Plants that run many electric motors keep the starters together in a motor control centre, a cabinet with live bus bars down its back. A failed starter must be exchanged in minutes, with the rest of the cabinet live. We need the plug-in unit (bucket) for one non-reversing motor: it disconnects, protects, starts and stops the motor, and makes its own control voltage.

A fitter slides the unit in by hand and locks it with a screwdriver into slots in the shelf below and the divider above. It must be earthed before it touches the bus. The divider runs the compartment's full depth. The cabinet supplies the door, its handle, the remote buttons and a nine-way control plug at 9 mm pitch. The switch must trip even if the handle is held on, and take a padlock when off. A held overload reset must not keep the motor running. The cabinet guards against touch.

| Item | Target or limit |
|---|---|
| Volume | 3,000 a year |
| Motor | 7.5 kW, 480 V, 60 Hz; 27 A continuous |
| Disconnect and protection | 600 V, 50 A; 14 kA fault current |
| Overload | holds 100 %, trips at 125 %, whatever the air temperature |
| Control supply | 120 V, at least 80 VA; starter closes at 85 % voltage |
| Bus | three upright bars 6.35 mm thick at 60 mm centres, up to 2 mm out of line |
| Between phases at the bus | 25.4 mm in air, 50.8 mm over surfaces |
| Height | divider 299 mm above the unit's underside |
| Width | body 355 mm at the rails, runners 10 mm out each side |
| Depth overall | 340 mm at most |
| Mass | 14 kg at most |
| Hand grips | 300 N pull in total |
| Door handle | fork takes a knob up to 20 mm wide that ends 295 mm ahead of the line where the bus is touched; travels 34 mm |
| Door, unit on | stays shut against 100 N |

The designer's answer:

**What the cabinet decides**

The unit meets its neighbours on every side: bus behind, rails at the sides, divider above, door handle in front. I start there and give the devices what is left.

The chassis is a back plate with a tray above and below, 290 mm high and 355 mm wide, its sides open for cooling air. Four hooks on the trays stand 10 mm out to ride the rails. A front corner post rises to 298 mm, 1 mm under the divider.

The fitter pulls on a loop bent out of each tray. A loop has two legs, each 10 × 2 mm, and the pull acts 36 × sin 47° = 26.3 mm off the bend. With 300 N over four legs, each sees 75 × 26.3 / 6.67 = about 296 MPa. Plain DC01 sheet would yield, so the trays are S355. The back plate has no such load and stays DC01.

Two quarter-turn pawls lock the unit. The upper one reaches 5 mm past the divider's underside. For the earth, a tinned phosphor bronze strip on the back plate stands 1.7 mm above the divider's underside when free. It rubs along the divider all the way in, so it makes before the stabs and breaks after them.

**Finding three bars that are not quite in line**

Fixed clips are the simple answer. A spring arm that suits a 6.35 mm bar gives about 0.019 mm per newton. A bar 2 mm out of line would add 2 / 0.019 = 105 N to one arm that needs only about 40 N. So each jaw lies loose in a moulded pocket, where it rocks about 3° each way and slides 2.5 mm along the bar. The jaws are beryllium copper, which stays springy when warm.

Jaw bases 21 mm wide at 60 mm pitch leave 39 mm, enough in air but short of 50.8 mm over the surface. The seam between stab base and cap would be just such a path. A rib 6.5 mm high and 1.7 mm thick round three sides of each jaw makes it 2 × 14.7 + 34.8 = 64 mm.

**Reaching the door**

The breaker could sit on the back plate with everything else. Its knob would then have to stand about 150 mm above its slider to reach the handle, and the fork would tilt it. I put the breaker on two stand-offs, 107 mm forward, and the knob stands only 43 mm above the slider. The starter lies on its side at the lower right, line terminals toward the breaker and motor terminals toward the open side. The transformer sits above it, and the control terminals are at the far right.

The slider turns the handle's straight lift into the toggle's 26° swing: 2 × 63.7 × tan 13° = 29.4 mm, plus 2.4 mm past off to reset. A peg on the slider draws the door catch in as the switch goes off. A hasp bent up from the guard takes the padlock.

**A breaker that trips while held**

A lever that moves the contacts directly closes as slowly as the hand and can be held shut on a fault. I use an over-centre spring with a two-link knee. The knee's top hangs on a cradle, and a claw holds the cradle. When the trip bar frees the claw, the cradle swings 18°. Spurs on the upper links then catch under a fixed pin and fold the knee, wherever the handle is.

Each pole has a bimetal for overloads and a magnet for short circuits. I estimate the magnet's trip at 650 A, well above a starting current of about 6 × 27 = 162 A. Each pole opens about 15 mm into seven steel splitter plates. The copper straps are 12 × 3 mm and the contact arms 3 × 8 mm, so the arms carry 50 / 24 = 2.1 A/mm², and 50 / 14.7 = 3.4 A/mm² beside the pin hole.

**Starting, and stopping for good**

The contactor moves 5 mm, of which 1 mm is overtravel, so each pole breaks twice over 4 mm. Its coil has 1,050 turns on an 18 × 22 mm leg: 120 / (4.44 × 60 × 1,050 × 0.000396) = 1.1 T.

In the overload relay three heaters warm three bimetals, which push a slide. The slide acts on a fourth bimetal that bends with the air, so cabinet temperature cancels. A reset button that pushed the trip contact shut could also hold it shut. Mine only fetches the contact by a hook and closes it on the way back out.

The transformer uses an EI 84 core stacked 43 mm. With 1,212 primary turns, 480 / (4.44 × 60 × 1,212 × 0.001204) = 1.23 T, or about 1.3 T in the iron itself. The secondary gives 0.8 A at 120 V, which is 96 VA. Three 1 A fuses of 10 × 38 mm protect both sides.

**Making 3,000 a year**

Chassis and mechanism sheet parts are punched or laser-cut and bent, since few justify a die. The back plate carries 21 M5 threads in drawn collars, which give 3.8 mm of thread in 2 mm sheet. Repeated copper, brass and magnet parts are stamped, and so are the steel arc plates, which come to 63,000 a year.

Cases near arcs and heaters are compression-moulded in BMC, a glass-filled polyester that does not melt. Their wells open in the mould's direction with 0.5° draft, and the few cross holes are drilled. The slider, bobbins and fuse block are injection-moulded PBT, the control terminals nylon. Screws, pins, fuses, DIN rail, retaining clips and grommet are bought.

**Order of assembly**

The bottom tray and stand-offs go on the back plate, with toothed washers that bite through the paint for the earth bond. The stab block follows with its leads already in their sockets. Starter, transformer and terminals are built on the bench. The first two are screwed down from the front, and the terminal block snaps onto its rail. The breaker and the operator's base go on by the two lower screws, and the line leads are clamped. Their shield then slides in under that base, and the upper screws and the rest of the operator follow. Top tray, earth strip, post and fuses close the unit.

**Check against the brief**

- Volume: the processes suit 3,000 a year; not costed.
- Exchange in minutes: to be timed, with two latches, three motor wires and the control plug to undo.
- Control plug: nine ways at 9 mm, as asked; its fit is to be tested.
- 27 A motor duty: heating to be tested.
- 600 V, 50 A and 14 kA: to be tested. They need a type test.
- Overload at 100 and 125 %: to be tested in cold and hot air, after each relay is set under current.
- Control supply: 96 VA by wire and turns; its temperature rise is to be tested.
- Closing at 85 % voltage: to be tested. I estimate 8.6 N of pull against 6.4 N of springs, a thin margin. Friction has still to be worked out, and may call for softer return springs.
- Bus bars 2 mm out of line: not met yet. With the jaw upright, the 11.6 mm mouth takes the bar in with 5.8 − 3.2 − 2 = 0.6 mm to spare. Leaning 3° the wrong way, its lip moves 37 × sin 3° = 1.9 mm and can meet the bar end-on. The mouth must be widened, or the jaw sprung upright. Once the bar is in, the jaw rocks over by about 1.8 mm at the grip, and its arms flex for the rest.
- Phase spacing in air: met, over 36 mm with the jaws at their worst. Over surfaces: 64 mm at the seam, but the path round the shrouds is nearer the limit and has to be traced in the model, jaws at their worst, before release.
- Height: met, 298 mm rigid; only the sprung earth strip and, once turned, the upper pawl reach the divider.
- Width: met, 355 mm over the trays and 375 mm over the hooks. Outside the trays' flanges, the front post and its screw heads would stand up to 6.5 mm out at the height of the rail. So the post lies inside them, on two countersunk M3 screws that end flush outside; the fit there is to be tested.
- Depth: met, 303 mm from stab shrouds to knob.
- Mass: estimated at 12 kg; to be tested on the scales.
- Grips: 300 N met with both loops. One loop alone would bend, so the fitter needs both hands for a stuck unit.
- Door handle: to be tested. The knob ends 295 mm ahead of the contact line, as asked. It needs 31.8 mm of travel including reset, so the handle's 34 mm leaves only 2.2 mm over for play in the fork. A taper of 2° a side could take 3 mm. The knob has 0.5° a side, for 2 × 43 × tan 0.5° = 0.8 mm of play, and 31.8 + 0.8 = 32.6 mm in all. The last 1.4 mm must cover the fork's clearance, still to be asked of the buyer.
- Door against 100 N: to be tested. I estimate 345 MPa at a notch in the 2 mm guard, where S355 would leave almost no reserve. Live parts lie behind that door, so the guard is S550MC, which yields at 550 / 345 = 1.6 times that stress. It bends less willingly than S355: the guard's inner radius is 1.6 / 2 = 0.8 of its thickness, and this grade is commonly warranted only down to 1.0. The sheet must be bought with 0.8 warranted, and the first guards are to be tested for cracks at the bends.
- Earth first: met in sequence, as the strip rides the divider before the stabs reach the bus. The buyer must say whether the divider is bare metal there; the strip's fault current is to be tested.
- Padlock: met. A shackle in the hasp stops the knob within 20 mm, and the contacts snap shut only at about 25 mm.
- Trip while held and safe reset: laid out for, to be tested with handle and button held.

Besides the jaws, a graver weakness remains, and it can't stay. Nothing on the unit stops a fitter from drawing it out with the breaker on once the door has been released. That rests on the door catch and on the fitter. Stabs that part under load draw an arc, so an interlock must keep the upper pawl in the divider while the breaker is on, and the breaker off until that pawl is in. Its linkage has to be worked out, and may make the handle stiffer.

I have yet to put this interlock and the change to the jaws into the model that follows, and both hold up the release.

design.py (build123d, millimetres) builds the pieces and their assembly, and ends with product, the parts list, where each made piece names the folder of its shop programs. Its other words: bodies: what moves as one, the first standing still; joins: how the copies of a body hold; joints: a tree, each at 0 in the pose drawn; stops: copies that meet at the end of a range; loops: pins that close a linkage; followers: pushed along until they touch; springs: their two ends; order: each copy with the way it comes from, and how far; show: about six seconds of the product at work; along: threaded on before the wire is fixed; part_of: the larger machine; yearly: how many are made in a year; spec: the ratings, loads, sizes and flows of such a product; drives: what moves each axis; tools: tool points with their payload; harnesses: wires and cables with their ends, holds and runs, cut to length. Part 1 of 5:

FILE: design.py
"""Plug-in motor control centre unit: stabs, 50 A breaker, size 1 starter and 95 VA control transformer on a steel drawer."""
import math

from build123d import *


def four(u, v):
    return [(-u, -v), (u, -v), (-u, v), (u, v)]


# General
SHEET, THIN = 2, 1.5  # steel of the chassis and of the mechanisms; inner bend radius one thickness
FIBRE = 0.8
DRAFT = 0.5
SLOPE = math.tan(math.radians(DRAFT))
PLAY, PRESS, BOND = 0.2, 0.04, 0.05  # a side
CLEAR = {2.9: 3.2, 3: 3.4, 3.5: 3.8, 4: 4.5, 5: 5.5, 6: 6.6}  # clearance holes
PILOT, PILOT_DEPTH = {2.9: 2.3, 3.5: 2.8}, 8  # holes for tapping screws
PAN_HEAD = {2.9: (5.5, 2.4), 3: (5.6, 2.4), 3.5: (6.6, 2.9), 4: (8, 3.1), 5: (9.5, 3.7), 6: (12, 4.6)}
INSERT = {3: (4, 4), 4: (5, 6)}  # brass thread inserts, across and long
FLUSH_HEAD = {3: (5.5, 1.65)}  # countersunk, across and deep; from M4 up a head is too deep for the sheet
COLLAR_H = {3: 1, 4: 1.5, 5: 1.8}  # tapped collars drawn out of the sheet
CLINCH_NUT, CLINCH_HOLE, CLINCH_SHANK = {4: (7.9, 2), 6: (11, 4)}, {4: 5.4, 6: 8.7}, 0.9
TOOTHED_WASHER, WASHER_TEETH = (5.3, 10, 0.6), 14  # DIN 6798 A, pressed flat; bites through the paint for the earth bond
LABEL_DEPTH = 0.4  # of the fields that take the rating labels
TIP_D, TIP_W, TIP_H = 7, 5, 1.5  # silver contact tips

# Chassis, in the product's frame: x forward from the back plate's face, y from the left side, z up
HEIGHT, WIDTH = 290, 355
BACK_FLANGE, BACK_NOTCH = 23, 5
TRAY_LEFT, TRAY_RIGHT, TRAY_REAR, TRAY_FLANGE = 187, 176, 4.5, 28
CORNER_TAB, CORNER_ROUND, CORNER_SCREW = 22, 9, (14, 17)
HOOK_X, HOOK_OUT, HOOK_Z, HOOK_TIP = (10, 31), 10, 20, 11  # rides the cabinet's guide rail; it has a relief at each side
LIP_H, BOTTOM_LIPS, TOP_LIPS = 11, [(42, 88), (267, 313)], [(42, 128), (267, 313)]
LOOP_ROOT, LOOP_LENGTH, LOOP_ANGLE, LOOP_LEG, LOOP_BAR, LOOP_ROUND = 164, 43, 47, 10, 14, 3
BOTTOM_LOOP, TOP_LOOP, LOOP_RELIEF = (110, 211), (160, 261), 5
FRONT_TAB_L, FRONT_TAB_Y = 27, (18, 28)  # ahead of each latch
SIDE_HOLE = (174, 22)
FLOOR_SLOTS, FLOOR_HOLES = [(170, 61), (170, 94), (165, 228), (160, 265)], [(153, 112), (58, 25)]
FLOOR_WINDOWS = [(140, 156, 39, 49), (138, 148, 186, 201), (138, 148, 210, 262)]
ROOF_SLOTS, ROOF_HOLE = [(150, 25), (165, 276)], (151, 253)
POST_X, POST_H, POST_FLANGE, POST_SCREW, POST_NOTCH = (158, 191), 298, 11, (167, 19), 5
POST_HOLE, POST_WINDOWS, POST_WINDOW_X = (169, 92.5), [(36, 78), (194, 236)], 180
GASKET_T, GASKET_W = 3, 7
STANDOFF_Y, STANDOFF_Z, STANDOFF_PITCH, STANDOFF_DEPTH = (41, 123), 107.5, 121, 105.5
STANDOFF_REAR, STANDOFF_FRONT, STANDOFF_SCREW_H = 29, 35, 17.5
STANDOFF_SCREW_Y, STANDOFF_SLOT_Y = (57, 107), (58.5, 94)
GROMMET_AT, GROMMET_HOLE, GROMMET_D, GROMMET_BORE, GROMMET_LIP = (150, 266), 29, 37, 23, 4
EARTH_AT = (299, 164)
DIVIDER_Z = POST_H + 1  # underside of the cabinet's divider over the drawer
WIPER_AT, WIPER_W, WIPER_T, WIPER_PITCH = (215, 276), 25, 1, 13  # rubs on the cabinet's divider all the way in, so the drawer is earthed before the stabs touch
WIPER_KNEE, WIPER_CROWN, WIPER_TIP = 293, (22, DIVIDER_Z + 1.5), (30, DIVIDER_Z - 2.5)  # pressed down with 30 N
WIPER_SCREWS = [(WIPER_AT[0] + way * WIPER_PITCH / 2, WIPER_AT[1]) for way in (-1, 1)]
TIE_AT, TIE_MOUNT = (GROMMET_AT[0], 194), (9, 13, 5)
TIE_FOOT, TIE_FOOT_T = 12, 2.5  # from the tie to the mount's screw
TIE_SCREW = (TIE_AT[0] + TIE_FOOT, TIE_AT[1])
SPARE_HOLES = [(11, 240), (11, 127), (36, 84), (55, 67), (55, 53), (36, 13), (99, 13), (298, 247)]
FLANGE_HOLE_X, FLANGE_HOLES_Z, FLANGE_SLOT_Z = -12.5, (45, 246), (77, 86)
CORNER_SCREWS = [(y, z) for z in (CORNER_SCREW[1], HEIGHT - CORNER_SCREW[1]) for y in (CORNER_SCREW[0], WIDTH - CORNER_SCREW[0])]
STANDOFF_SCREWS = [(y, STANDOFF_Z + STANDOFF_SCREW_H + up) for up in (0, STANDOFF_PITCH) for y in STANDOFF_SCREW_Y]

# Devices are drawn lying on their backs: X to the right, Y up, Z out from the back plate
PANEL = Plane.YZ.location

# Quarter-turn latches
LATCH_Y, LATCH_Z, LATCH_SETBACK, LATCH_TURN = 21, 14, 31, 90
EAR_H, EAR_ROUND = 22, 7
STUD_D, STUD_FLATS, STUD_TAIL, STUD_NECK, STUD_HEAD = 6, 4.6, 7, 20, (12, 5)
PAWL_T, PAWL_W, PAWL_REACH, PAWL_HEEL = 3, 20, 25, 14
UPPER_BITE, UPPER_NOSE = 5, 8  # the upper pawl's hold on the divider, and the round that keeps its sweep out of the next compartment
UPPER_REACH = DIVIDER_Z + UPPER_BITE - (HEIGHT - LATCH_Z)
STUD_CHAMFER, STUD_SLOT, FLATS_END = 0.6, (1.5, 2.5), PAWL_T + 1
CLIP_GROOVE, CLIP_D, CLIP_T, CLIP_PLAY = 4, 9, 0.7, 0.05  # DIN 6799
LATCH_SPRING = dict(outer=9, wire=1, fitted=STUD_NECK - PAWL_T, free=24, coils=7)
LATCHES = [PANEL * Pos(LATCH_Y, LATCH_Z, TRAY_LEFT - LATCH_SETBACK), PANEL * Pos(WIDTH - LATCH_Y, HEIGHT - LATCH_Z, TRAY_RIGHT - LATCH_SETBACK) * Rot(0, 0, 180)]

# Stabs, for upright bus bars 6.35 thick at 60 centres; Z points at the bus
STAB_AT, STAB_PITCH = (212, 70), 60
STAB_POLES = [(STAB_PITCH, 0), (0, 0), (-STAB_PITCH, 0)]
STAB_HALF, STAB_FOOT_Y, STAB_SCREWS = 91, (-24, 1), [(-85, -9), (85, -9)]
STAB_WASHER = (6.4, 12, 1.6)  # ISO 7089
STAB_NUTS = [(STAB_AT[0] - x, STAB_AT[1] + y) for x, y in STAB_SCREWS]
STAB_BASE_H, STAB_WEB, STAB_WALL_H = 12.2, 5, 22
FENCE_HALF, FENCE_END, FENCE_T, FENCE_H = 10.9, -13, 1.7, 6.5  # rib round each jaw, for 50.8 of creepage between phases
FIN_IN, FIN_T, FIN_LEDGE, FIN_TIP, KEEPER_HALF = 13, 3, 2.5, 50, 2
FIN_BOTTOM, FIN_LEDGE_Y, FIN_TIP_Y, FIN_TOP = -18, 5, 16, 30
JAW_T, JAW_W, JAW_BASE, JAW_GAP, JAW_MOUTH, JAW_FLOAT = 1.6, 19, 21, 4.6, 13, 2.5  # each arm presses on its bar with 40 N
JAW_LIFT = 0.6  # under its keeper: a jaw rocks 3 degrees each way, and so centres itself on a bar that is 2 out of line
JAW_KNEE, JAW_GRIP, JAW_H, JAW_TAB_W, JAW_TAB = 12, 30, 37, 9, 38
SOCKET_D, SOCKET_BORE, SOCKET_L, SOCKET_BAY = 8, 4, 14, 19  # hexagon barrel, brazed on by a flat; a line lead is hot-crimped in it, by electrodes that squeeze and weld it
LINER_Y, LINER_CREASE, LINER_LEAN = (-22, 82), 31, 9
STABS = Plane((-SHEET - FIBRE, *STAB_AT), x_dir=(0, -1, 0), z_dir=(-1, 0, 0)).location
SOCKETS = [STABS * Pos(x, JAW_TAB - JAW_FLOAT / 2, STAB_BASE_H + JAW_T + SOCKET_D / 2) * Rot(0, 90, 0) for x, _ in STAB_POLES]

# Breaker case
BREAKER_AT, BACKING_T = (91.5, 183), 1.5
BACKING_LAP = 7  # past the line end, for 19 of creepage from the lug screws to the standoff
BREAKER = PANEL * Pos(*BREAKER_AT, STANDOFF_DEPTH + BACKING_T)
CASE_W, CASE_L, CASE_SPLIT, CASE_H, CASE_FLOOR, CASE_WALL = 104, 160, 63, 87, 8, 4
BAND_Y, BAND_PROUD = -62, 0.8  # thicker band round the load end
LINE_BAND_Y, LINE_BAND_PROUD = 72, 0.4  # and a slight one round the line end
STEP_X, STEP_Y, STEP_Z, NOTCH_X, NOTCH_Z = 27, -54, 83, 46, 78
POLE_PITCH = 35
POLES_X = (-POLE_PITCH, 0, POLE_PITCH)
MOUNT_SCREWS, COVER_SCREWS, COVER_SCREW_Z = four(POLE_PITCH / 2, STANDOFF_PITCH / 2), four(POLE_PITCH / 2, 73), 70
CHAMBER_HALF, CENTRE_HALF, POCKET_HALF, CHAMBER_END = 13.2, 15.5, 11.2, 57.5
TONGUE_T, TONGUE_H, TONGUES_Y, LIP_END = 2, 3, [(-41, -18), (-2, 54)], 50  # the cover's laps between the poles and along the sides
BACK_POCKETS, MIDDLE_POCKETS = [(-49, -37), (-20, 8), (12, 48)], [(-49, -37), (-20, -6), (25, 48)]
BOSS_HALF, BOSS_L, BOSS_TOP = 16, 62, 92  # raised field round the toggle
LABEL_X, LABEL_HALF = (20, 49.5), 51
LAND_X, LAND_Y = (17.5, 33), (-24, -6)  # takes the door catch's thrust

# Breaker conductors and arc chutes
STRAP_W, STRAP_T, STRAP_END, SCREW_SEAT = 12, 3, 78, 4
SPRING_WASHER = (4.3, 9, 0.5)  # DIN 137, pressed flat
LUG_WASHER, LUG_WELL = (5.3, 11, 1.2), 11.6  # DIN 6796, pressed flat; it bears on the strap itself, through a well in the case's floor
STRAP_TOP = CASE_FLOOR + STRAP_T
LUG_Y, LUG_W, LUG_H, LUG_BORE, LUG_WIRE_H = 70, 14, 32, 7, 20
LUG_THREAD, LUG_DRILLED, LUG_KEY_H, CLAMP_SCREW = 10.5, 12, 10, (6, 12)  # the fixing thread is blind, so the wire is clamped on a solid floor
LUGS = [(x, y) for y in (LUG_Y, -LUG_Y) for x in POLES_X]
CONTACT_Y, STRAP_SCREW_Y, LOAD_SCREW_Y = 35.5, 56, -28.5  # a screw beside each lug holds its strap against the cable's pull
FLOOR_RIB_H = 9  # across each pole, between the line strap and the mechanism
CHUTE_Y, CHUTE_HALF, CHUTE_TAB = (27, 55.2), 11, (36, 46)
ARC_PLATES, ARC_FIRST, ARC_PITCH = 7, 17, 5.5
BARRIER_Y, BARRIER_HALF = 55.4, 12.5

# Breaker mechanism, as (Y, Z) of its pins; pivots, spurs and latch faces run in molybdenum disulphide grease
CROSSBAR_AT, CROSSBAR_D, OPEN_ANGLE = (-10, 20), 9, 23
ARM_PIN, ARM_T, ARM_H, ARM_TAIL, TAIL_RISE, TAIL_BEVEL = (20, 6), 3, 8, 27, 1, 2  # the pin from the crossbar's axis, contacts shut
WIPE = 4.5  # degrees that a shut contact lifts its arm against the spring: 2 at the tip, for 9 N
HOLDER_HALF, ARM_SPRING_SEAT = 4.5, -5.5
LOWER_LINK_L, UPPER_LINK_L, LINK_W = 18, 19, 9
LOWER_LEAN, UPPER_LEAN = 18, 12  # contacts shut: the knee stops short of straight, and beyond the yoke's pivot, which keeps the toggle on
NOSE_Y, CRADLE_NOSE, CRADLE_BELLY = -28, (53.5, 59), 47.5
CRADLE_TRIP, KICK_PIN = 18, (14, 58.5)  # on a trip the upper links' spurs catch under this pin, which folds the knee and then stops the cradle
SPUR_FACE, SPUR_REACH, SPUR_PLAY = 45, (3, 6), 0.3  # its slope on the link, its length below and above the pin, and its play with the contacts shut
YOKE_AT, YOKE_PIN, YOKE_TOP, YOKE_W, THROW = (0, 36), 38, 46.5, 14, 13
RESET, CRADLE_RESET = 2, 2.4  # degrees of toggle and cradle past off, in which the nose lifts the claw's tail 2 clear of the trip bar's catch
TOGGLE_W, TOGGLE_T, TOGGLE_ROOT, TOGGLE_TIP = 15, 14, 48, 71.7
SHIELD_R, SHIELD_HALF, SHIELD_FOOT, ARCH_HALF = (47.5, 49.5), (14, 29.5), 30, 26
PIN_D, ARM_PIN_D, STOP_REACH = 4, 3, 35
FRAME_PIN_L, LINK_PIN_L, KNEE_PIN_L = 30, 24, 20  # trapped end-on by the case, the frame and the yoke
PIN_SEAT, ARM_PIN_SEAT = PIN_D - 0.02, ARM_PIN_D - 0.02  # reamed tight for ISO 2338 m6 pins
HOLDER_BORE = ARM_PIN_D + 0.03  # reamed in line: the link pin turns in it, the outer arms' spring pins grip
LOWER_LINK_X = HOLDER_HALF + PLAY  # inner faces of the plates, from the middle outward
UPPER_LINK_X = LOWER_LINK_X + THIN + PLAY
CRADLE_X = UPPER_LINK_X + THIN + PLAY
YOKE_X = 11
FRAME_X = YOKE_X + THIN + PLAY
FRAME_Y, FRAME_SCREWS = (-4, 23.5), [(0, 2.5), (0, 17)]
BASE_SCREWS = [(x, y) for y in (STRAP_SCREW_Y, LOAD_SCREW_Y, -STRAP_SCREW_Y) for x in POLES_X] + FRAME_SCREWS
RIVET_HEAD, RIVET_SHOULDER, RIVET_SHANK, RIVET_SET = (8, 1), 5, 4, (5.5, 0.8)
MAIN_SPRING = dict(outer=9.8, wire=1.6, free=29, coils=9, ends="hooks")  # 90 N with the breaker on, 115 N as it snaps over
SPRING_HOOK_D, SPRING_HOOKS = 5.8, (7.5, 5.5)  # reduced to the pins, which keeps their stress under 1150 MPa; their reach at the knee and at the yoke
ARM_SPRING = dict(outer=5.5, wire=0.6, fitted=ARM_PIN[1] - ARM_H / 2 + TAIL_RISE - ARM_SPRING_SEAT, free=10.5, coils=3.5)

# Trip unit: a claw holds the cradle's 43 N, and its tail rests on the trip bar's catch with 10 N
CLAW_AT, CLAW_HALF, CLAW_EYE, CLAW_BITE, CLAW_MOUTH, CLAW_TURN = (-32, 55), 6.5, 4.5, 1, 1.4, (-8, 15)
TRIP_AT, TRIP_D, TRIP_TURN, TRIP_BITE = (-48, 42), 7, 8, 1
PADDLE_HALF, PADDLE_Z, PADDLE_BACK = 5, (-10, 12.5), 1.2
ADJUSTER_L, ADJUSTER_Z, ADJUSTER_GAP = 8, 9, 0.5  # calibrating screws, set through the barriers of the shut breaker to trip at 135%: 64 K in the bimetal
BIMETAL_Y, BIMETAL_T, BIMETAL_W, BIMETAL_TOP, BIMETAL_TOE = -41.25, 1.5, 10, 53.5, -33  # copper-cored, 0.3 microohm m, deflection 20e-6 a kelvin, toward the load end
BRAID_L, BRAID_ARM, BRAID_Z, BRAID_RISE = 40, 4, 45, (94, 15)  # a braid's length, which is 8 slack at a trip; where it is welded on, and its slopes there with the contacts open
MAGNET_Y, MAGNET_Z, MAGNET_HALF, MAGNET_T, MAGNET_GAP = -37.8, (15, 26), 8.5, 2, 0.15  # trips at about 650 A
FLAP_Y, FLAP_Z, FLAP_PULL, LEAF_T, LEAF_W = -49.5, (15, 33), 4.5, 0.25, 9  # the trip bar stops it just short of its core
FLAP_AT = (FLAP_Y - MAGNET_T - LEAF_T / 2, 13)
LEAF_RIVET, LEAF_RIVET_Y, LEAF_RIVET_Z = 3, -47.5, 19.5
TRIP_SPRING = dict(outer=5, wire=0.4, fitted=16, free=22, coils=10)
TRIP_SEATS = [(-44, TRIP_AT[0] + 8, TRIP_AT[1] + 2), (0, -44, CRADLE_NOSE[1] + THIN)]  # one spring returns the trip bar, the other holds the freed claw open

# Operator on the breaker's face
SHIELD_Y = (53, 102)
OPERATOR_X, OPERATOR_Y, OPERATOR_LIP, OPERATOR_SCREW = (-26, 38), (-87, 97), 99, (0, 90)
KEY_HOLE, OPERATOR_SHOULDER = 9, 63  # let a key reach the lugs' clamp screws
GUARD_T, GUARD_BEND = 2, 1.6  # the door catch lifts the guard with 220 N
GUARD_Z, GUARD_STEP, GUARD_TONGUE, GUARD_FLANGE = 100.6, 75, 17, (-53, 62)
GUARD_JOGGLE, GUARD_TONGUE_Z, GUARD_KEY_WINDOW = (-76.5, -82), 92.8, (-9.5, 9.5, -72.8, -65)
GUARD_WINDOW = (-14.6, 17, -39, 25)
GUARD_SLOT_Y, GUARD_HOLES, GUARD_SIGHT = (30, 69), [(-19, 56), (-19, 66)], (0, -53)
FLANGE_X, SIDE_SLOT_Y, SIDE_GUIDE_Y = OPERATOR_X[1] - GUARD_T / 2, (-36, 27), (-19.5, 13)
SIDE_SLOT_Z = (90.7, 96.9)
HASP_Y, HASP_TOP, HASP_EYE, HASP_RIM, HASP_CORNER, HASP_SLOPE = (-33, 18), 129, -6, 3, 8, 14
SLIDER_Z, SLIDER_X, SLIDER_Y = GUARD_Z - PLAY - THIN, (-25.5, 18), (-58, 42)
SLIDER_PIN, SLIDER_PIN_D, SLIDER_GUIDE, WINDOW_PLAY = (0, 37), 4.8, (-19, -14), 0.1
KNOB_W, KNOB_TOP, KNOB_TAPER, KNOB_WALL = 20, 143, 0.5, 2.2
RUNNER_X, RUNNER_T = 12, 1.6  # under the slider
SLIDER_ARM = SLIDER_Z + THIN / 2 - YOKE_AT[1]
SLIDER_TRAVEL = 2 * SLIDER_ARM * math.tan(math.radians(THROW))
RESET_TRAVEL = SLIDER_ARM * math.tan(math.radians(THROW + RESET)) - SLIDER_TRAVEL / 2
CAM_PEG, CAM_PEG_D, CAM_DWELL, CAM_RAMP, CATCH_SWING = (25, -14), 4, 3, 10, 3  # the slider draws the door catch in as it goes to off
CATCH_AT, CATCH_Z, CATCH_EDGE_Y = (24, 53), sum(SIDE_SLOT_Z) / 2, 23
CATCH_T, CATCH_BEND, CATCH_LEFT, CATCH_EYE, CATCH_JOGGLE = 2.5, 4, 17, 5.5, (31, 44)  # bears a pull of 100 N on the door
CATCH_TAB_Y, CATCH_CREASE, CATCH_TAB, CATCH_LEAN = (-22, -9), 55, 12, 12
CATCH_SPRING = dict(outer=5.5, wire=0.7, fitted=CATCH_TAB_Y[0] - SIDE_SLOT_Y[0], free=18, coils=9)
SPIGOT_HALF, SPIGOT_L = 1.4, 2.5  # in each end of that spring

# Starter, lying on its side: line terminals at the left, motor terminals at the right
STARTER_AT = (211, 64)
STARTER = PANEL * Pos(*STARTER_AT)
STARTER_X, STARTER_Y, STARTER_SCREWS = (-54, 119), (-43, 62), [(-47, -35), (20, 55), (112, 21), (112, -31)]
STARTER_HALF, PHASE_PITCH = 41, 24
PHASES_Y = (PHASE_PITCH, 0, -PHASE_PITCH)

# Contactor
BLOCK_HALF, BLOCK_TOP, HOUSING_HALF, HOUSING_TOP, LID_SEAT, LID_TOP = 40, 55, 28, 107, 109.5, 117
TIE_SCREWS, LID_FIELD, LID_WINDOW = four(23, 36.2), (16, 39), (0, -10)
LID_SPOT, LID_SPOT_D = (0, 112.5), 4  # round recess in the cover's right side
SIDE_RECESSES, RECESS_FLOOR = {-1: (25, 31, 77, 102), 1: (20, 28, 73.5, 79)}, 26
DOWEL_D, HOUSING_DOWELS = 3, [(-11, -36), (11, 36)]
CUSHION_W, CUSHION_T, CUSHION_Y = 9, 3, 18  # two rubber pads press the core down with 250 N
CUSHION_SEAT, CUSHION_ROOM, CORE_FLOAT = 2.5, 14, 1  # depth and length of a pad's pocket, which it fills to 71%, and the air behind the core
WELL_FLOOR, WELL_HALF, CHANNEL_HALF, SHELF_Z = 8, 19, 8, 36
BAR_W, BAR_T, BAR_X, BAR_TIP, BAR_FIX, BAR_SCREW = 12, 2.5, (9, 39.5), 13.5, 24, 34  # fixed contacts
BRIDGE_W, BRIDGE_T, BRIDGE_HALF, STROKE, OVERTRAVEL = 9, 1.5, 18.5, 5, 1
PIP_D, PIP_H = 4.4, 0.8  # centres a spring
BRIDGE_TOP = SHELF_Z - 2 * TIP_H - STROKE + OVERTRAVEL
BRIDGE_SPRING = dict(outer=6, wire=0.6, fitted=13.5, free=18, coils=8)
BRIDGE_SEAT = BRIDGE_TOP - BRIDGE_T - BRIDGE_SPRING["fitted"]
CARRIER_HALF, CARRIER_END, CARRIER_SHOULDER, CARRIER_TOP = 5, 37, 50, 56
ARMATURE_PIN_D, ARMATURE_PIN, ARMATURE_EAR = 3, (0, 52), 7
CORE_HALF, CORE_STACK, CORE_LEGS, ARMATURE_H, SHADING_T = 28, 22, (9, 19), 9, 1  # 1.1 T in legs and yoke, 1.25 at the outer pole faces
POLE_FACE, RESIDUAL_GAP = CARRIER_TOP + ARMATURE_H + STROKE, 0.15
MAGNET_RIVET, OUTER_LEG = 2.5, (CORE_LEGS[1] + CORE_HALF) / 2
CORE_RIVETS = [(-OUTER_LEG, 79), (-OUTER_LEG, 103), (0, 103), (OUTER_LEG, 103), (OUTER_LEG, 79)]
ARMATURE_RIVETS = [(y, CARRIER_TOP + ARMATURE_H / 2) for y in (-OUTER_LEG, 0, OUTER_LEG)]
SHADING_Y, SHADING_Z = 24.5, POLE_FACE + 0.3
BOBBIN_Z, COIL_Z, BOBBIN_WALL, BOBBIN_PLAY = (72.5, 97.5), (74, 92.4), 1.4, 0.25
COIL_BUILD, CHEEK_X, COIL_LEAD_X = 8.8, 20.3, 22.8
TAB_X, TAB_Y, TAB_Z, TAB_W, TAB_T = (13, 39), -12, 94, 8, 2
WING_X, WING_HALF = (20.5, 23.6), 6.5
COIL = dict(turns=1050, wire=0.3, volts=120, amps=0.2)  # shut, it draws 0.13 A, and 0.15 at 110% of its voltage
RETURN_Y = 33
RETURN_SPRING = dict(outer=6, wire=0.6, fitted=20, free=25, coils=13)
AUX_Y, AUX_BOTTOM, AUX_RISE, AUX_FINGER, AUX_TOP, AUX_SCREWS = -48.5, -58, 52, (39, 44), 112, [(-14, 62), (14, 62)]
AUX_SHELF, AUX_FIXINGS = SHELF_Z + AUX_RISE, [(-BAR_FIX, AUX_Y), (BAR_FIX, AUX_Y)]
PLUNGER_HALF, PLUNGER_TOP, FINGER_HALF, FINGER_END = 6.5, 121, 2.5, 7 - CARRIER_END

# Overload relay
RELAY_X, RELAY_TOP, RELAY_LID, RELAY_TOWER = (41, 106), 58, 66, 78
RELAY_SHELF, RELAY_WELL, RELAY_SCREWS = SHELF_Z + BAR_T, (54, 78), [(59, 36.4), (47, -36.4)]
LID_SCREWS, TRIP_LID_SCREWS, LID_SEAM = [(75, 36.4), (58, -PHASE_PITCH / 2)], [(57.5, -38.5), (99, -38.5)], -32.8
HEATER_X, HEATER_SCREWS, HEATER_W, HEATER_T, HEATER_FOOT, HEATER_GAP = 62.5, (48, 84), 6, 2, 10, 0.6  # a flat hairpin that faces its bimetal, for trip class 20
FEELER_X, FEELER_Y, FEELER_T, FEELER_Z = (58.5, 72.5), 0.6, 0.8, (4, 37)  # the relay's bimetals bend toward the trip lever, 0.02 a kelvin, and trip it 60 K above the air
HEATER_Y = FEELER_Y + FEELER_T + HEATER_GAP + HEATER_T / 2
KEY_PLAY, KEY_TOP = 0.1, 43.5  # cheeks key each heater and the two bars under it, and a notch takes its foot: its gap holds to 0.1
HEATER_NOTCH_X, HEATER_NOTCH_Z = 57.5, (9.5, 12.5, 14)  # the notch's reach; its floor, lead-in and top
MOTOR_FIX, MOTOR_SCREW, RAISED_SCREW, RAISED_Z = 92, 102, 109, 64
SHELF_UNDER, BUTTRESS_X = RELAY_SHELF - 11, 99  # each motor terminal is bolted through the shelf from behind, and lies on a buttress
RISER_X, RISER_WING, RISER_WING_Z = 100, 9.6, (52, 59)  # the raised terminal's wings stand in grooves of the tower
BAY_X, BAY_HALF, RELAY_ROOF, SADDLE_LEG = 95.5, 9.5, 4.5, 6  # the motor terminals stand free in open bays
RISER_GUARD_X, RISER_GUARD_Z, RISER_TONGUE, RISER_STEP = (102, 107), (36, 45, 53.5, 60), 1.8, 1.5
SLIDE_X, SLIDE_Y, SLIDE_Z, SLIDE_LEG, SLIDE_TRAVEL = 71, (-33.5, 31.5), (34.5, 40), (4, 21), 3
# The reset stem pulls the trip contact shut by a hook, so a button that is held in cannot hold it shut
TRIP_X, TRIP_Y, TRIP_HALF, TRIP_BOTTOM, TRIP_BACK = 80, -51, 6.75, -60, 17
TRIP_BRIDGE, TRIP_DROP, TRIP_JUMP, RELATCH = SHELF_Z - 2 * TIP_H, 3, 1.5, 3.6  # on a trip the bridge drops back and the button jumps out
HOLDER_Z, HOLDER_SIDE, HOOK_PIN_Z, HOOK_PIN_D, HOOK_BITE = (28.5, 44), 6.35, 40.5, 2, 0.6
HOOK_PIN_SEAT = HOOK_PIN_D - 0.03
LEVER_Z, LEVER_EYE, LEVER_SPRING_Y, LEVER_TURN = 57.5, 4.5, 4, 6
BALANCE_Y, BALANCE_W, BALANCE_Z, BALANCE_ROOM = -35.5, 12, (24, 55.5), (-42.3, -34.6)  # the compensator bends with the air as the bimetals do
SETTING_Z, SETTING_L, SETTING_GAP = 27.5, 5, 0.1  # set under current to hold 100% and trip at 125%
PLUNGER_SPRING = dict(outer=4, wire=0.35, fitted=LEVER_Z - LEVER_EYE - HOLDER_Z[1], free=17, coils=12)
RESET_SPRING = dict(outer=4.5, wire=0.45, fitted=16, free=25, coils=16)
BUTTON_X, BUTTON_Y, BUTTON_Z = (70, 96), (-58, -37), (85, 99)
STEM_AT, STEM_W, STEM_Z = (88.75, -40), 9.5, (42, BUTTON_Z[1] - 4)
ROD_AT, ROD_D, ROD_Z, ROD_CHAMFER = (90, -41), 10, (BUTTON_Z[1] + TRIP_JUMP, 166), 0.8
ROD_CLIP = (8, 16, 1)  # DIN 6799
BRACKET_X, BRACKET_HALF, BRACKET_FOOT, BRACKET_NOSE, BRACKET_SCREWS = (68, 82, 98), 21, 94, (106, 121), [(74, -14), (74, 14)]
BRACKET_BLEND = 8

TRAFO_AT = (207, 220)
TRAFO = PANEL * Pos(*TRAFO_AT)
EI, STACK_Z = 84, (27, 70)
EI_STEP, STACK_HALF = EI / 6, (STACK_Z[1] - STACK_Z[0]) / 2
TONGUE = TRAFO * Pos(0, 0, STACK_Z[0] + STACK_HALF)
CORE_BOLTS, TRAFO_SCREWS = four(2.5 * EI_STEP, 2 * EI_STEP), four(55, 13)
WINDING_BUILD, PRIMARY_W, SECONDARY_W, WINDING_GAP, WRAP_T = 8.5, 8.4, 18.4, 2, 0.4
PRIMARY, SECONDARY = dict(turns=606, wire=0.3, volts=240, amps=0.2), dict(turns=318, wire=0.56, volts=120, amps=0.8)
PRIMARIES_Y = (WINDING_GAP / 2, WINDING_GAP / 2 + SECONDARY_W - PRIMARY_W)
LEAD_OUTS = (-12, 3)  # where a primary's sleeved ends pass its wrap
SECONDARY_Y = -WINDING_GAP / 2 - SECONDARY_W
HOOD_HALF, HOOD_WALL, HOOD_SHELF, HOOD_BOSS = 30, 2.5, 93, 9
DECK_HALF, DECK_Z, DECK_WALL, DECK_TOP, DECK_FIN = 31, 100, 3, 118, 2
BAFFLE_X, BAFFLE_Z = 22.5, 87  # ribs under the deck part the solder tags, for over 9.5 in air and 12.7 of creepage with the wires on
FUSE_PITCH, FUSE_D, FUSE_L, FUSE_H, FUSE_STOP_TOP = 17.5, 10.3, 38, 8, 111
FUSES_X = (-FUSE_PITCH, 0, FUSE_PITCH)
FUSE_CLIP_Y, FUSE_CLIP_W, FUSE_CLIP_T = 14, 8, 0.6
TAIL_Y, TAIL_W = 20.5, 4  # a clip's solder tail, through the deck
TAP_PITCH, TAP_X, TAP_SCREW, TAP_TAG, JUMPER_T = 14, (25.5, 41.5), 36.5, 4, 0.8
TAP_FIN = (47, 103, 2.6)  # reach, top and thickness of the barriers between line and control terminals, for 13 of creepage
TAPS_Y = [(1.5 - k) * TAP_PITCH for k in range(4)]
TAPS = [TRAFO * Pos(0, y, HOOD_SHELF) * Rot(0, 0, turn) for turn in (0, 180) for y in TAPS_Y]  # L1, X1, X2, L2 at the right; H1, H3, H2, H4 at the left

# Unit half of the pull-apart control terminals, on a DIN rail 35 x 7.5 (EN 60715); their plug stays in the cabinet
RAIL_AT, RAIL_L, RAIL_W, RAIL_H, RAIL_SCREWS = (335, 207), 100, 35, 7.5, [(0, -37.5), (0, 37.5)]
RAIL = PANEL * Pos(*RAIL_AT)
RAIL_RECESS, RAIL_LIP = RAIL_W / 2 + 0.15, RAIL_H - 1.2
WAYS, WAY_PITCH, WAY_WALL = 9, 9, 1.6
WAYS_Y = [(k - (WAYS - 1) / 2) * WAY_PITCH for k in range(WAYS)]
WALLS_Y = [(k - WAYS / 2) * WAY_PITCH for k in range(WAYS + 1)]
WAY_HALF, WAYS_END = (WAY_PITCH - WAY_WALL) / 2, WALLS_Y[-1] + WAY_WALL / 2
BED_X, BED_TOP, BED_FINS = (-13.8, 19.3), 24.5, 34
FEET_Y, FOOT_T, FOOT_TOP, FOOT_ARM = (WAYS_Y[1], WAYS_Y[-2]), 4, 12, 19
SHROUD_X, SHROUD_Z, RIM_Z, RIM_PROUD = (8, 23), (16, 55.5), 47.5, 0.7
RIB_X, RIB_FOOT, SILL_Z, FINGER_Z, CATCH_WINDOW_Z = 26, 9.5, 19, 32.5, (40, 44)
PLUG_BOSS_X, PLUG_BOSS_Z, PLUG_PIN_D = 30, (38, 53), 5
BLADE_T, BLADE_HALF, BLADE_FOOT, BLADE_SCREW, BLADE_X, BLADE_H = 1.5, 3, -11, -6, sum(SHROUD_X) / 2, 22
END_STOP_T, END_STOP_TOP = 6, 14


# ---------------------------------------------------------------- sketches and features

def outline(*corners):
    """A polygon; a corner (u, v, radius) is rounded."""
    if sum(a[0] * b[1] - a[1] * b[0] for a, b in zip(corners, corners[1:] + corners[:1])) < 0:
        corners = corners[::-1]
    with BuildSketch() as sketch:
        Polygon(*[corner[:2] for corner in corners], align=None)
        for u, v, *radius in corners:
            if radius and radius[0]:
                fillet(sketch.vertices().sort_by_distance((u, v, 0))[0], radius[0])
    return sketch.sketch


def left_half(corners):
    return [(-u, *rest) for u, *rest in reversed(corners)]


def both_sides(*corners):
    """A polygon that is symmetric about v, from the corners of its right half."""
    return outline(*corners, *left_half(corners))


def rect(u0, u1, v0, v1, radius=0):
    return outline((u0, v0, radius), (u1, v0, radius), (u1, v1, radius), (u0, v1, radius))


def discs(d, *centres):
    with BuildSketch() as sketch:
        with Locations(*(centres or [(0, 0)])):
            Circle(d / 2)
    return sketch.sketch


def slot(width, start, end):
    way = Vector(end) - Vector(start)
    with BuildSketch() as sketch:
        with Locations(Vector(start) + way / 2):
            SlotCenterToCenter(way.length, width, rotation=math.degrees(math.atan2(way.Y, way.X)))
    return sketch.sketch


def folded(thickness, *path, radius=None):
    """The section of a bent strip, from the corners of its middle line; a corner (u, v, radius) has an inner radius of its own."""
    points, radii = [Vector(p[:2]) for p in path], [p[2] if p[2:] else radius or thickness for p in path]
    ways = [(b - a).normalized() for a, b in zip(points, points[1:])]
    left, right = [], []
    for point, inner, before, after in zip(points, radii, ways[:1] + ways, ways + ways[-1:]):
        mitre = Vector(-before.Y - after.Y, before.X + after.X) * (thickness / 2 / (1 + before.dot(after)))
        turn = before.cross(after).Z
        for side, sign in ((left, 1), (right, -1)):
            corner = point + mitre * sign
            side.append((corner.X, corner.Y, 0 if abs(turn) < 1e-6 else inner + thickness * (turn * sign < 0)))
    return outline(*left, *reversed(right))


def pad(sketch, start, end, on=Plane.XY, draft=0, mode=Mode.ADD):
    """Extrudes a sketch between two coordinates of the axis square to its plane; draft narrows it toward the end."""
    if on == Plane.XZ:
        start, end = -start, -end
    prism = extrude(sketch, abs(end - start), taper=draft, mode=Mode.PRIVATE)
    add(on.offset(start).location * (prism if end > start else prism.mirror(Plane.XY)), mode=mode)


def cut(sketch, start, end, on=Plane.XY, draft=0):
    pad(sketch, start, end, on, draft, Mode.SUBTRACT)


def trim(sketch, start, end, on=Plane.XY, draft=0):
    pad(sketch, start, end, on, draft, Mode.INTERSECT)


def pad_both_ways(sketch, half, on=Plane.XY):
    """Drafted away from a parting in the sketch's plane."""
    for way in (-1, 1):
        pad(sketch, 0, way * half, on, DRAFT)


def cut_both_ways(sketch, half, on=Plane.XY):
    """A hole whose two core pins meet in the sketch's plane."""
    for way in (-1, 1):
        cut(sketch, way * half, 0, on, DRAFT)


def tapped_collars(d, spots, back, face, on=Plane.XY):
    """Threads through a sheet and through the collars that stand on its face."""
    top = face + math.copysign(COLLAR_H[d], face - back)
    pad(discs(d + abs(face - back), *spots), face, top, on)
    cut(discs(d, *spots), back, top, on)


def spun(*corners):
    """Revolves a half section of (radius, z) corners about Z."""
    revolve(Plane.XZ * outline(*corners), Axis.Z)


def turned(point, angle, about=(0, 0)):
    u, v, a = point[0] - about[0], point[1] - about[1], math.radians(angle)
    return about[0] + u * math.cos(a) - v * math.sin(a), about[1] + u * math.sin(a) + v * math.cos(a)


# ---------------------------------------------------------------- standard parts and shared pieces

def make_pan_screw(d, length):
    across, high = PAN_HEAD[d]
    with BuildPart() as screw:
        spun((0, -length), (0.38 * d, -length), (d / 2, 0.12 * d - length), (d / 2, 0), (across / 2, 0), (across / 2, high, high / 2), (0, high))
        with PolarLocations(0, 2, angular_range=180):
            cut(rect(-d / 2, d / 2, -d / 10, d / 10), high / 2, high)
    return screw.part


def make_countersunk_screw(d, length):
    """Z = 0 is the head's flat face."""
    across, deep = FLUSH_HEAD[d]
    with BuildPart() as screw:
        spun((0, -length), (0.38 * d, -length), (d / 2, 0.12 * d - length), (d / 2, -deep), (across / 2, (across - d) / 2 - deep), (across / 2, 0), (0, 0))
        with PolarLocations(0, 2, angular_range=180):
            cut(rect(-d / 2, d / 2, -d / 10, d / 10), -deep / 2, 0)
    return screw.part


def make_hex_screw(d, length):
    """Slotted hexagon washer head."""
    with BuildPart() as screw:
        pad(discs(d), -length, 0)
        pad(discs(2.5 * d), 0, 1)
        with BuildSketch(Plane.XY.offset(1)):
            RegularPolygon(0.8 * d, 6, major_radius=False)
        extrude(amount=0.7 * d)
        cut(rect(-d, d, -0.6, 0.6), 1 + 0.35 * d, d)
    return screw.part


def make_set_screw(d, length):
    with BuildPart() as screw:
        pad(discs(d), -length, 0)
        chamfer(screw.edges().sort_by(Axis.Z)[0], 0.12 * d)
        with BuildSketch():
            RegularPolygon(d / 4, 6, major_radius=False)
        extrude(amount=-0.4 * length, mode=Mode.SUBTRACT)
    return screw.part


def make_dowel(d, length):
    with BuildPart() as dowel:
        pad(discs(d), 0, length)
        chamfer(dowel.edges().filter_by(GeomType.CIRCLE), 0.3)
    return dowel.part


def make_spring_pin(bore, length):
    """ISO 8752, as it springs out into its bore."""
    with BuildPart() as pin:
        add(make_dowel(bore + PRESS, length))
        cut(discs(0.6 * bore) + rect(0, bore, -0.1, 0.1), 0, length)
    return pin.part


def make_spring(outer, wire, fitted, **winding):
    """A coil spring as the room that it takes when fitted."""
    with BuildPart() as spring:
        pad(discs(outer), 0, fitted)
        cut(discs(outer - 2 * wire), 0, fitted)
    return spring.part


def make_tension_spring(outer, wire, fitted, **winding):
    """The room of its coils, and a hook at each end."""
    centres = (0, SPRING_HOOK_D / 2), (0, fitted - SPRING_HOOK_D / 2)
    with BuildPart() as spring:
        pad(discs(outer) - discs(outer - 2 * wire), SPRING_HOOKS[0], fitted - SPRING_HOOKS[1])
        pad(slot(SPRING_HOOK_D + wire, *centres) - slot(SPRING_HOOK_D - wire, *centres), -wire / 2, wire / 2, Plane.XZ)
        trim(discs(2 * outer), 0, fitted)
    return spring.part


def make_washer(bore, across, thick):
    with BuildPart() as washer:
        pad(discs(across) - discs(bore), 0, thick)
    return washer.part


def make_toothed_washer():
    bore, across, thick = TOOTHED_WASHER
    with BuildPart() as washer:
        add(make_washer(*TOOTHED_WASHER))
        with PolarLocations(0, WASHER_TEETH):
            cut(rect((bore + across) / 4, across, -0.2, 0.2), 0, thick)
    return washer.part


def make_insert(thread):
    across, long = INSERT[thread]
    with BuildPart() as insert:
        pad(discs(across) - discs(thread), -long, 0)
    return insert.part


def make_clinch_nut(thread):
    across, high = CLINCH_NUT[thread]
    with BuildPart() as nut:
        pad(discs(across), 0, high)
        pad(discs(CLINCH_HOLE[thread]), -CLINCH_SHANK, 0)
        cut(discs(thread), -CLINCH_SHANK, high)
    return nut.part


def make_rivet(d, grip):
    """Round head, as set."""
    brim, high = 0.875 * d, 0.6 * d
    with BuildPart() as rivet:
        with BuildSketch(Plane.XZ):
            with BuildLine():
                TangentArc((0, high), (brim, 0), tangent=(1, 0))
                Polyline((brim, 0), (d / 2, 0), (d / 2, -grip), (brim, -grip))
                TangentArc((0, -grip - high), (brim, -grip), tangent=(1, 0))
                Line((0, -grip - high), (0, high))
            make_face()
        revolve(axis=Axis.Z)
    return rivet.part


def make_breaker_tip():
    with BuildPart() as tip:
        pad(rect(-TIP_W / 2, TIP_W / 2, -TIP_D / 2, TIP_D / 2, 0.8), 0, TIP_H)
    return tip.part


def make_starter_tip():
    with BuildPart() as tip:
        spun((0, 0), (TIP_D / 2, 0), (TIP_D / 2, TIP_H, 0.5), (0, TIP_H))
    return tip.part


# ---------------------------------------------------------------- chassis

def make_back_plate():
    half = SHEET / 2
    tapped = [*CORNER_SCREWS, *STANDOFF_SCREWS, *WIPER_SCREWS, EARTH_AT]
    for (y, z), screws in ((STARTER_AT, STARTER_SCREWS), (TRAFO_AT, TRAFO_SCREWS), (RAIL_AT, RAIL_SCREWS)):
        tapped += [(y + u, z + v) for u, v in screws]
    with BuildPart() as plate:
        pad(folded(SHEET, (-BACK_FLANGE, half), (-half, half), (-half, WIDTH - half), (-BACK_FLANGE, WIDTH - half)), 0, HEIGHT)
        for edge in (0, HEIGHT):
            cut(rect(8, WIDTH - 8, edge - BACK_NOTCH, edge + BACK_NOTCH), -SHEET, 0, Plane.YZ)
        tapped_collars(5, tapped, 0, -SHEET, Plane.YZ)
        cut(discs(CLINCH_HOLE[6], *STAB_NUTS), -SHEET, 0, Plane.YZ)
        cut(discs(CLINCH_HOLE[4], TIE_SCREW), -SHEET, 0, Plane.YZ)
        cut(discs(4.5, *SPARE_HOLES), -SHEET, 0, Plane.YZ)
        cut(discs(CLEAR[5], *[(STARTER_AT[0] + u, STARTER_AT[1] + v) for u, v in TIE_SCREWS + RELAY_SCREWS]), -SHEET, 0, Plane.YZ)  # for the tips of the starter's screws
        cut(discs(GROMMET_HOLE, GROMMET_AT), -SHEET, 0, Plane.YZ)
        cut(discs(6.5, *[(FLANGE_HOLE_X, z) for z in FLANGE_HOLES_Z]), WIDTH - SHEET, WIDTH, Plane.XZ)
        cut(slot(3.5, *[(FLANGE_HOLE_X, z) for z in FLANGE_SLOT_Z]), WIDTH - SHEET, WIDTH, Plane.XZ)
        cut(discs(6.5, (FLANGE_HOLE_X, FLANGE_HOLES_Z[1])), 0, SHEET, Plane.XZ)
    return plate.part


def tray_features(lips, loop, latch_x, latch_y, reach, slots):
    """What both trays have, drawn as the bottom one."""
    half, left, right = SHEET / 2, loop[0] - LOOP_RELIEF, loop[1] + LOOP_RELIEF
    pad(folded(SHEET, (half, TRAY_FLANGE), (half, half), (WIDTH - half, half), (WIDTH - half, TRAY_FLANGE)), TRAY_REAR, TRAY_LEFT, Plane.YZ)
    relief = LOOP_ROOT - 5
    trim(outline((0, 0), (TRAY_LEFT, 0), (TRAY_LEFT, left, 10), (relief, left), (relief, right), (TRAY_RIGHT, right, 10), (TRAY_RIGHT, WIDTH), (0, WIDTH)), 0, TRAY_FLANGE)
    corners = [e for e in edges().filter_by(Axis.Y).group_by(Axis.Z)[-1] if e.center().X > LOOP_ROOT]
    fillet(corners, 3)
    for side, inward in ((0, 1), (WIDTH, -1)):
        wall, hook = side + inward * half, side - inward * (HOOK_OUT - half)
        pad(folded(SHEET, (TRAY_REAR + 1, wall), (half, wall), (half, side + inward * CORNER_TAB)), 3 * SHEET, TRAY_FLANGE)
        fillet(edges().filter_by(Axis.X).sort_by_distance((half, side + inward * CORNER_TAB, TRAY_FLANGE))[0], CORNER_ROUND)
        cut(rect(HOOK_X[0] - SHEET, HOOK_X[1] + SHEET, side - 7, side + 7, 3), 0, HOOK_Z + 4)
        pad(folded(SHEET, (wall, HOOK_Z + 5), (wall, HOOK_Z), (hook, HOOK_Z), (hook, HOOK_TIP), radius=2.5), *HOOK_X, Plane.YZ)
        fillet([e for e in edges().filter_by(Axis.Y) if math.dist((e.center().Y, e.center().Z), (hook, HOOK_TIP)) < 0.1], 4)
    behind = -SHEET - PLAY - half
    for lip in lips:
        pad(folded(SHEET, (TRAY_REAR + 1, half), (behind, half), (behind, LIP_H)), *lip, Plane.XZ)
    # Pull loop
    grip = turned((LOOP_ROOT + LOOP_LENGTH, half), LOOP_ANGLE, (LOOP_ROOT, half))
    pad(folded(SHEET, (relief - 1, half), (LOOP_ROOT, half), grip), *loop, Plane.XZ)
    fillet([e for e in edges() if math.dist((e.center().X, e.center().Z), grip) < 0.1], LOOP_ROUND)
    with Locations(Pos(LOOP_ROOT, 0, half) * Rot(0, -LOOP_ANGLE, 0)):
        cut(rect(-2, 10, loop[0] + LOOP_LEG, loop[1] - LOOP_LEG), -SHEET, SHEET)
        cut(rect(0, LOOP_LENGTH - LOOP_BAR, loop[0] + LOOP_LEG, loop[1] - LOOP_LEG, 4), -SHEET, SHEET)
    cut(rect(relief, LOOP_ROOT + 2, loop[0] + LOOP_LEG, loop[1] - LOOP_LEG), 0, 2 * SHEET)
    # Latch ear, whose faces are masked from the paint to earth the latch, and the slot that the pawl drops through
    side, inward = (0, 1) if latch_y < WIDTH / 2 else (WIDTH, -1)
    near, far, front = latch_y - PAWL_W / 2, latch_y + PAWL_W / 2, latch_x + LATCH_SETBACK
    cut(outline((latch_x - 6, near), (latch_x + EAR_H, near, EAR_ROUND), (latch_x + EAR_H, far, EAR_ROUND), (latch_x - 6, far)), 0, SHEET)
    cut(rect(latch_x - 1, latch_x + PAWL_T + 2, latch_y, latch_y + inward * (reach + 3)), 0, SHEET)
    pad(folded(SHEET, (latch_x - 7, half), (latch_x - half, half), (latch_x - half, EAR_H)), near + SHEET, far - SHEET, Plane.XZ)
    fillet([e for e in edges() if math.dist((e.center().X, e.center().Z), (latch_x - half, EAR_H)) < 0.1], EAR_ROUND)
    cut(discs(STUD_D + PLAY, (latch_y, LATCH_Z)), latch_x - SHEET, latch_x, Plane.YZ)
    pad(rect(front - 4, front + FRONT_TAB_L, *[side + inward * y for y in FRONT_TAB_Y], 3), 0, SHEET)
    with Locations(*slots):
        cut(slot(6, (-4, 0), (4, 0)), 0, SHEET)
    cut(discs(6, SIDE_HOLE), 0, SHEET, Plane.XZ)
    cut(discs(CLEAR[3], POST_SCREW), WIDTH - SHEET, WIDTH, Plane.XZ)
    sunk = FLUSH_HEAD[3][1]
    with Locations(Pos(POST_SCREW[0], WIDTH - sunk / 2, POST_SCREW[1]) * Rot(-90, 0, 0)):
        Cone(3 / 2, 3 / 2 + sunk, sunk, mode=Mode.SUBTRACT)
    cut(discs(CLEAR[5], *CORNER_SCREWS[:2]), 0, SHEET, Plane.YZ)


def make_bottom_tray():
    with BuildPart() as tray:
        tray_features(BOTTOM_LIPS, BOTTOM_LOOP, TRAY_LEFT - LATCH_SETBACK, LATCH_Y, PAWL_REACH, FLOOR_SLOTS)
        cut(discs(9, *FLOOR_HOLES), 0, SHEET)
        for window in FLOOR_WINDOWS:
            cut(rect(*window), 0, SHEET)
    return tray.part


def make_top_tray():
    with BuildPart() as tray:
        tray_features(TOP_LIPS, TOP_LOOP, TRAY_RIGHT - LATCH_SETBACK, WIDTH - LATCH_Y, UPPER_REACH, ROOF_SLOTS)
        cut(discs(9, ROOF_HOLE), 0, SHEET)
        mirror(about=Plane.XY, mode=Mode.REPLACE)
    return tray.part


def make_post():
    """Lies inside the trays' flanges, and is notched to pass their floor and roof."""
    outer, front = WIDTH - SHEET, POST_X[1] - SHEET / 2
    side, inner = outer - SHEET / 2, outer - SHEET
    with BuildPart() as post:
        pad(folded(SHEET, (POST_X[0], side), (front, side), (front, outer - POST_FLANGE)), 0, POST_H)
        for low, high in ((-1, POST_NOTCH), (HEIGHT - POST_NOTCH, POST_H + 1)):
            cut(rect(POST_X[0] - 1, TRAY_RIGHT + 1, low, high), inner, outer, Plane.XZ)
        for low, high in POST_WINDOWS:
            cut(rect(POST_WINDOW_X, POST_X[1] + 5, low, high, 4), inner - SHEET, outer, Plane.XZ)
        tapped_collars(3, [POST_SCREW, (POST_SCREW[0], HEIGHT - POST_SCREW[1])], outer, inner, Plane.XZ)
        cut(discs(6.5, POST_HOLE), inner, outer, Plane.XZ)
    return post.part


def make_post_gasket():
    with BuildPart() as gasket:
        pad(rect(0, GASKET_W, 0, POST_H), 0, GASKET_T)
    return gasket.part


def standoff_features():
    half, middle = SHEET / 2, sum(STANDOFF_Y) / 2
    pad(folded(SHEET, (half, STANDOFF_REAR), (half, half), (STANDOFF_DEPTH - half, half), (STANDOFF_DEPTH - half, STANDOFF_FRONT)), *STANDOFF_Y, Plane.XZ)
    fillet(edges().filter_by(Axis.X).group_by(Axis.Z)[-1], 3)
    cut(discs(CLEAR[5], *[(y, STANDOFF_SCREW_H) for y in STANDOFF_SCREW_Y]), 0, SHEET, Plane.YZ)
    tapped_collars(4, [(BREAKER_AT[0] + x, BREAKER_AT[1] + y - STANDOFF_Z) for x, y in MOUNT_SCREWS[:2]], STANDOFF_DEPTH, STANDOFF_DEPTH - SHEET, Plane.YZ)
    cut(discs(4.5, (STANDOFF_DEPTH / 2, middle - 20), (STANDOFF_DEPTH / 2, middle + 20)), 0, SHEET)


def make_lower_standoff():
    with BuildPart() as standoff:
        standoff_features()
        for y in STANDOFF_SLOT_Y:
            cut(slot(13, (y, 15), (y, 21)), STANDOFF_DEPTH - SHEET, STANDOFF_DEPTH, Plane.YZ)
    return standoff.part


def make_upper_standoff():
    with BuildPart() as standoff:
        standoff_features()
    return standoff.part


def make_earth_wiper():
    """Its seat on the back plate is masked from the paint."""
    (y, z), half = WIPER_AT, WIPER_T / 2
    with BuildPart() as wiper:
        pad(folded(WIPER_T, (half, z - 7), (half, WIPER_KNEE), WIPER_CROWN, WIPER_TIP, radius=3), y - WIPER_W / 2, y + WIPER_W / 2, Plane.XZ)
        cut(discs(CLEAR[5], *WIPER_SCREWS), 0, WIPER_T, Plane.YZ)
    return wiper.part

def make_grommet():
    with BuildPart() as grommet:
        pad(discs(GROMMET_D), -SHEET - GROMMET_LIP, GROMMET_LIP)
        cut(discs(GROMMET_BORE), -SHEET - GROMMET_LIP, GROMMET_LIP)
        fillet(grommet.edges().filter_by(GeomType.CIRCLE), 2.5)
        cut(discs(GROMMET_D + 1) - discs(GROMMET_HOLE), -SHEET, 0)
    return grommet.part


def make_tie_mount():
    wide, long, high = TIE_MOUNT
    with BuildPart() as mount:
        pad(rect(-wide / 2, wide / 2, -long / 2, long / 2, 1), 0, high)
        pad(slot(long - 3, (0, 0), (TIE_FOOT, 0)) & rect(0, 2 * TIE_FOOT, -long, long), 0, TIE_FOOT_T)
        cut(rect(-wide, wide / 2 + 2, -2.6, 2.6), 1.2, high - 2)
        cut(discs(CLEAR[4], (TIE_FOOT, 0)), 0, TIE_FOOT_T)
    return mount.part


def make_latch_stud():
    across, high = STUD_HEAD
    with BuildPart() as stud:
        pad(discs(STUD_D), -STUD_TAIL, STUD_NECK)
        pad(discs(across), STUD_NECK, STUD_NECK + high)
        ends = stud.edges().filter_by(GeomType.CIRCLE).sort_by(Axis.Z)
        chamfer([ends[0], ends[-1]], STUD_CHAMFER)
        cut(discs(STUD_D + 1) - discs(CLIP_GROOVE), -SHEET - CLIP_T, CLIP_PLAY - SHEET)
        with PolarLocations(0, 2):
            cut(rect(-STUD_D, STUD_D, STUD_FLATS / 2, STUD_D), -STUD_TAIL, FLATS_END)
        cut(rect(-across, across, -STUD_SLOT[0] / 2, STUD_SLOT[0] / 2), STUD_NECK + high - STUD_SLOT[1], STUD_NECK + high)
    return stud.part


def pawl_plate(reach, nose):
    half, floor = PAWL_W / 2, SHEET - LATCH_Z
    with BuildPart() as pawl:
        pad(outline((-PAWL_HEEL, floor), (-half, floor), (-half + 2, -half), (reach, -half, nose), (reach, 4, 2), (0, half), (-PAWL_HEEL, half, 2)), 0, PAWL_T)
        cut(discs(STUD_D + PLAY) & rect(-STUD_D, STUD_D, -(STUD_FLATS + PLAY) / 2, (STUD_FLATS + PLAY) / 2), 0, PAWL_T)
    return pawl.part


def make_latch_pawl():
    return pawl_plate(PAWL_REACH, 2)


def make_upper_pawl():
    return pawl_plate(UPPER_REACH, UPPER_NOSE)


def make_e_clip(groove, across, thick):
    with BuildPart() as clip:
        pad(discs(across) - discs(groove), 0, thick)
        cut(rect(0, across, -0.4 * groove, 0.4 * groove), 0, thick)
    return clip.part


# ---------------------------------------------------------------- stabs

def make_stab_liner():
    reach, crease = STAB_PITCH + FIN_IN + FIN_T + 6, (LINER_CREASE, -FIBRE / 2)
    with BuildPart() as liner:
        pad(folded(FIBRE, (LINER_Y[0], -FIBRE / 2), crease, turned((LINER_Y[1], -FIBRE / 2), LINER_LEAN, crease)), -STAB_HALF, STAB_HALF, Plane.YZ)
        trim(both_sides((STAB_HALF, LINER_Y[0]), (STAB_HALF, 0), (reach, 0), (reach, LINER_Y[1])), -FIBRE, STAB_BASE_H)
        cut(discs(CLEAR[6], *STAB_SCREWS), -FIBRE, 0)
    return liner.part
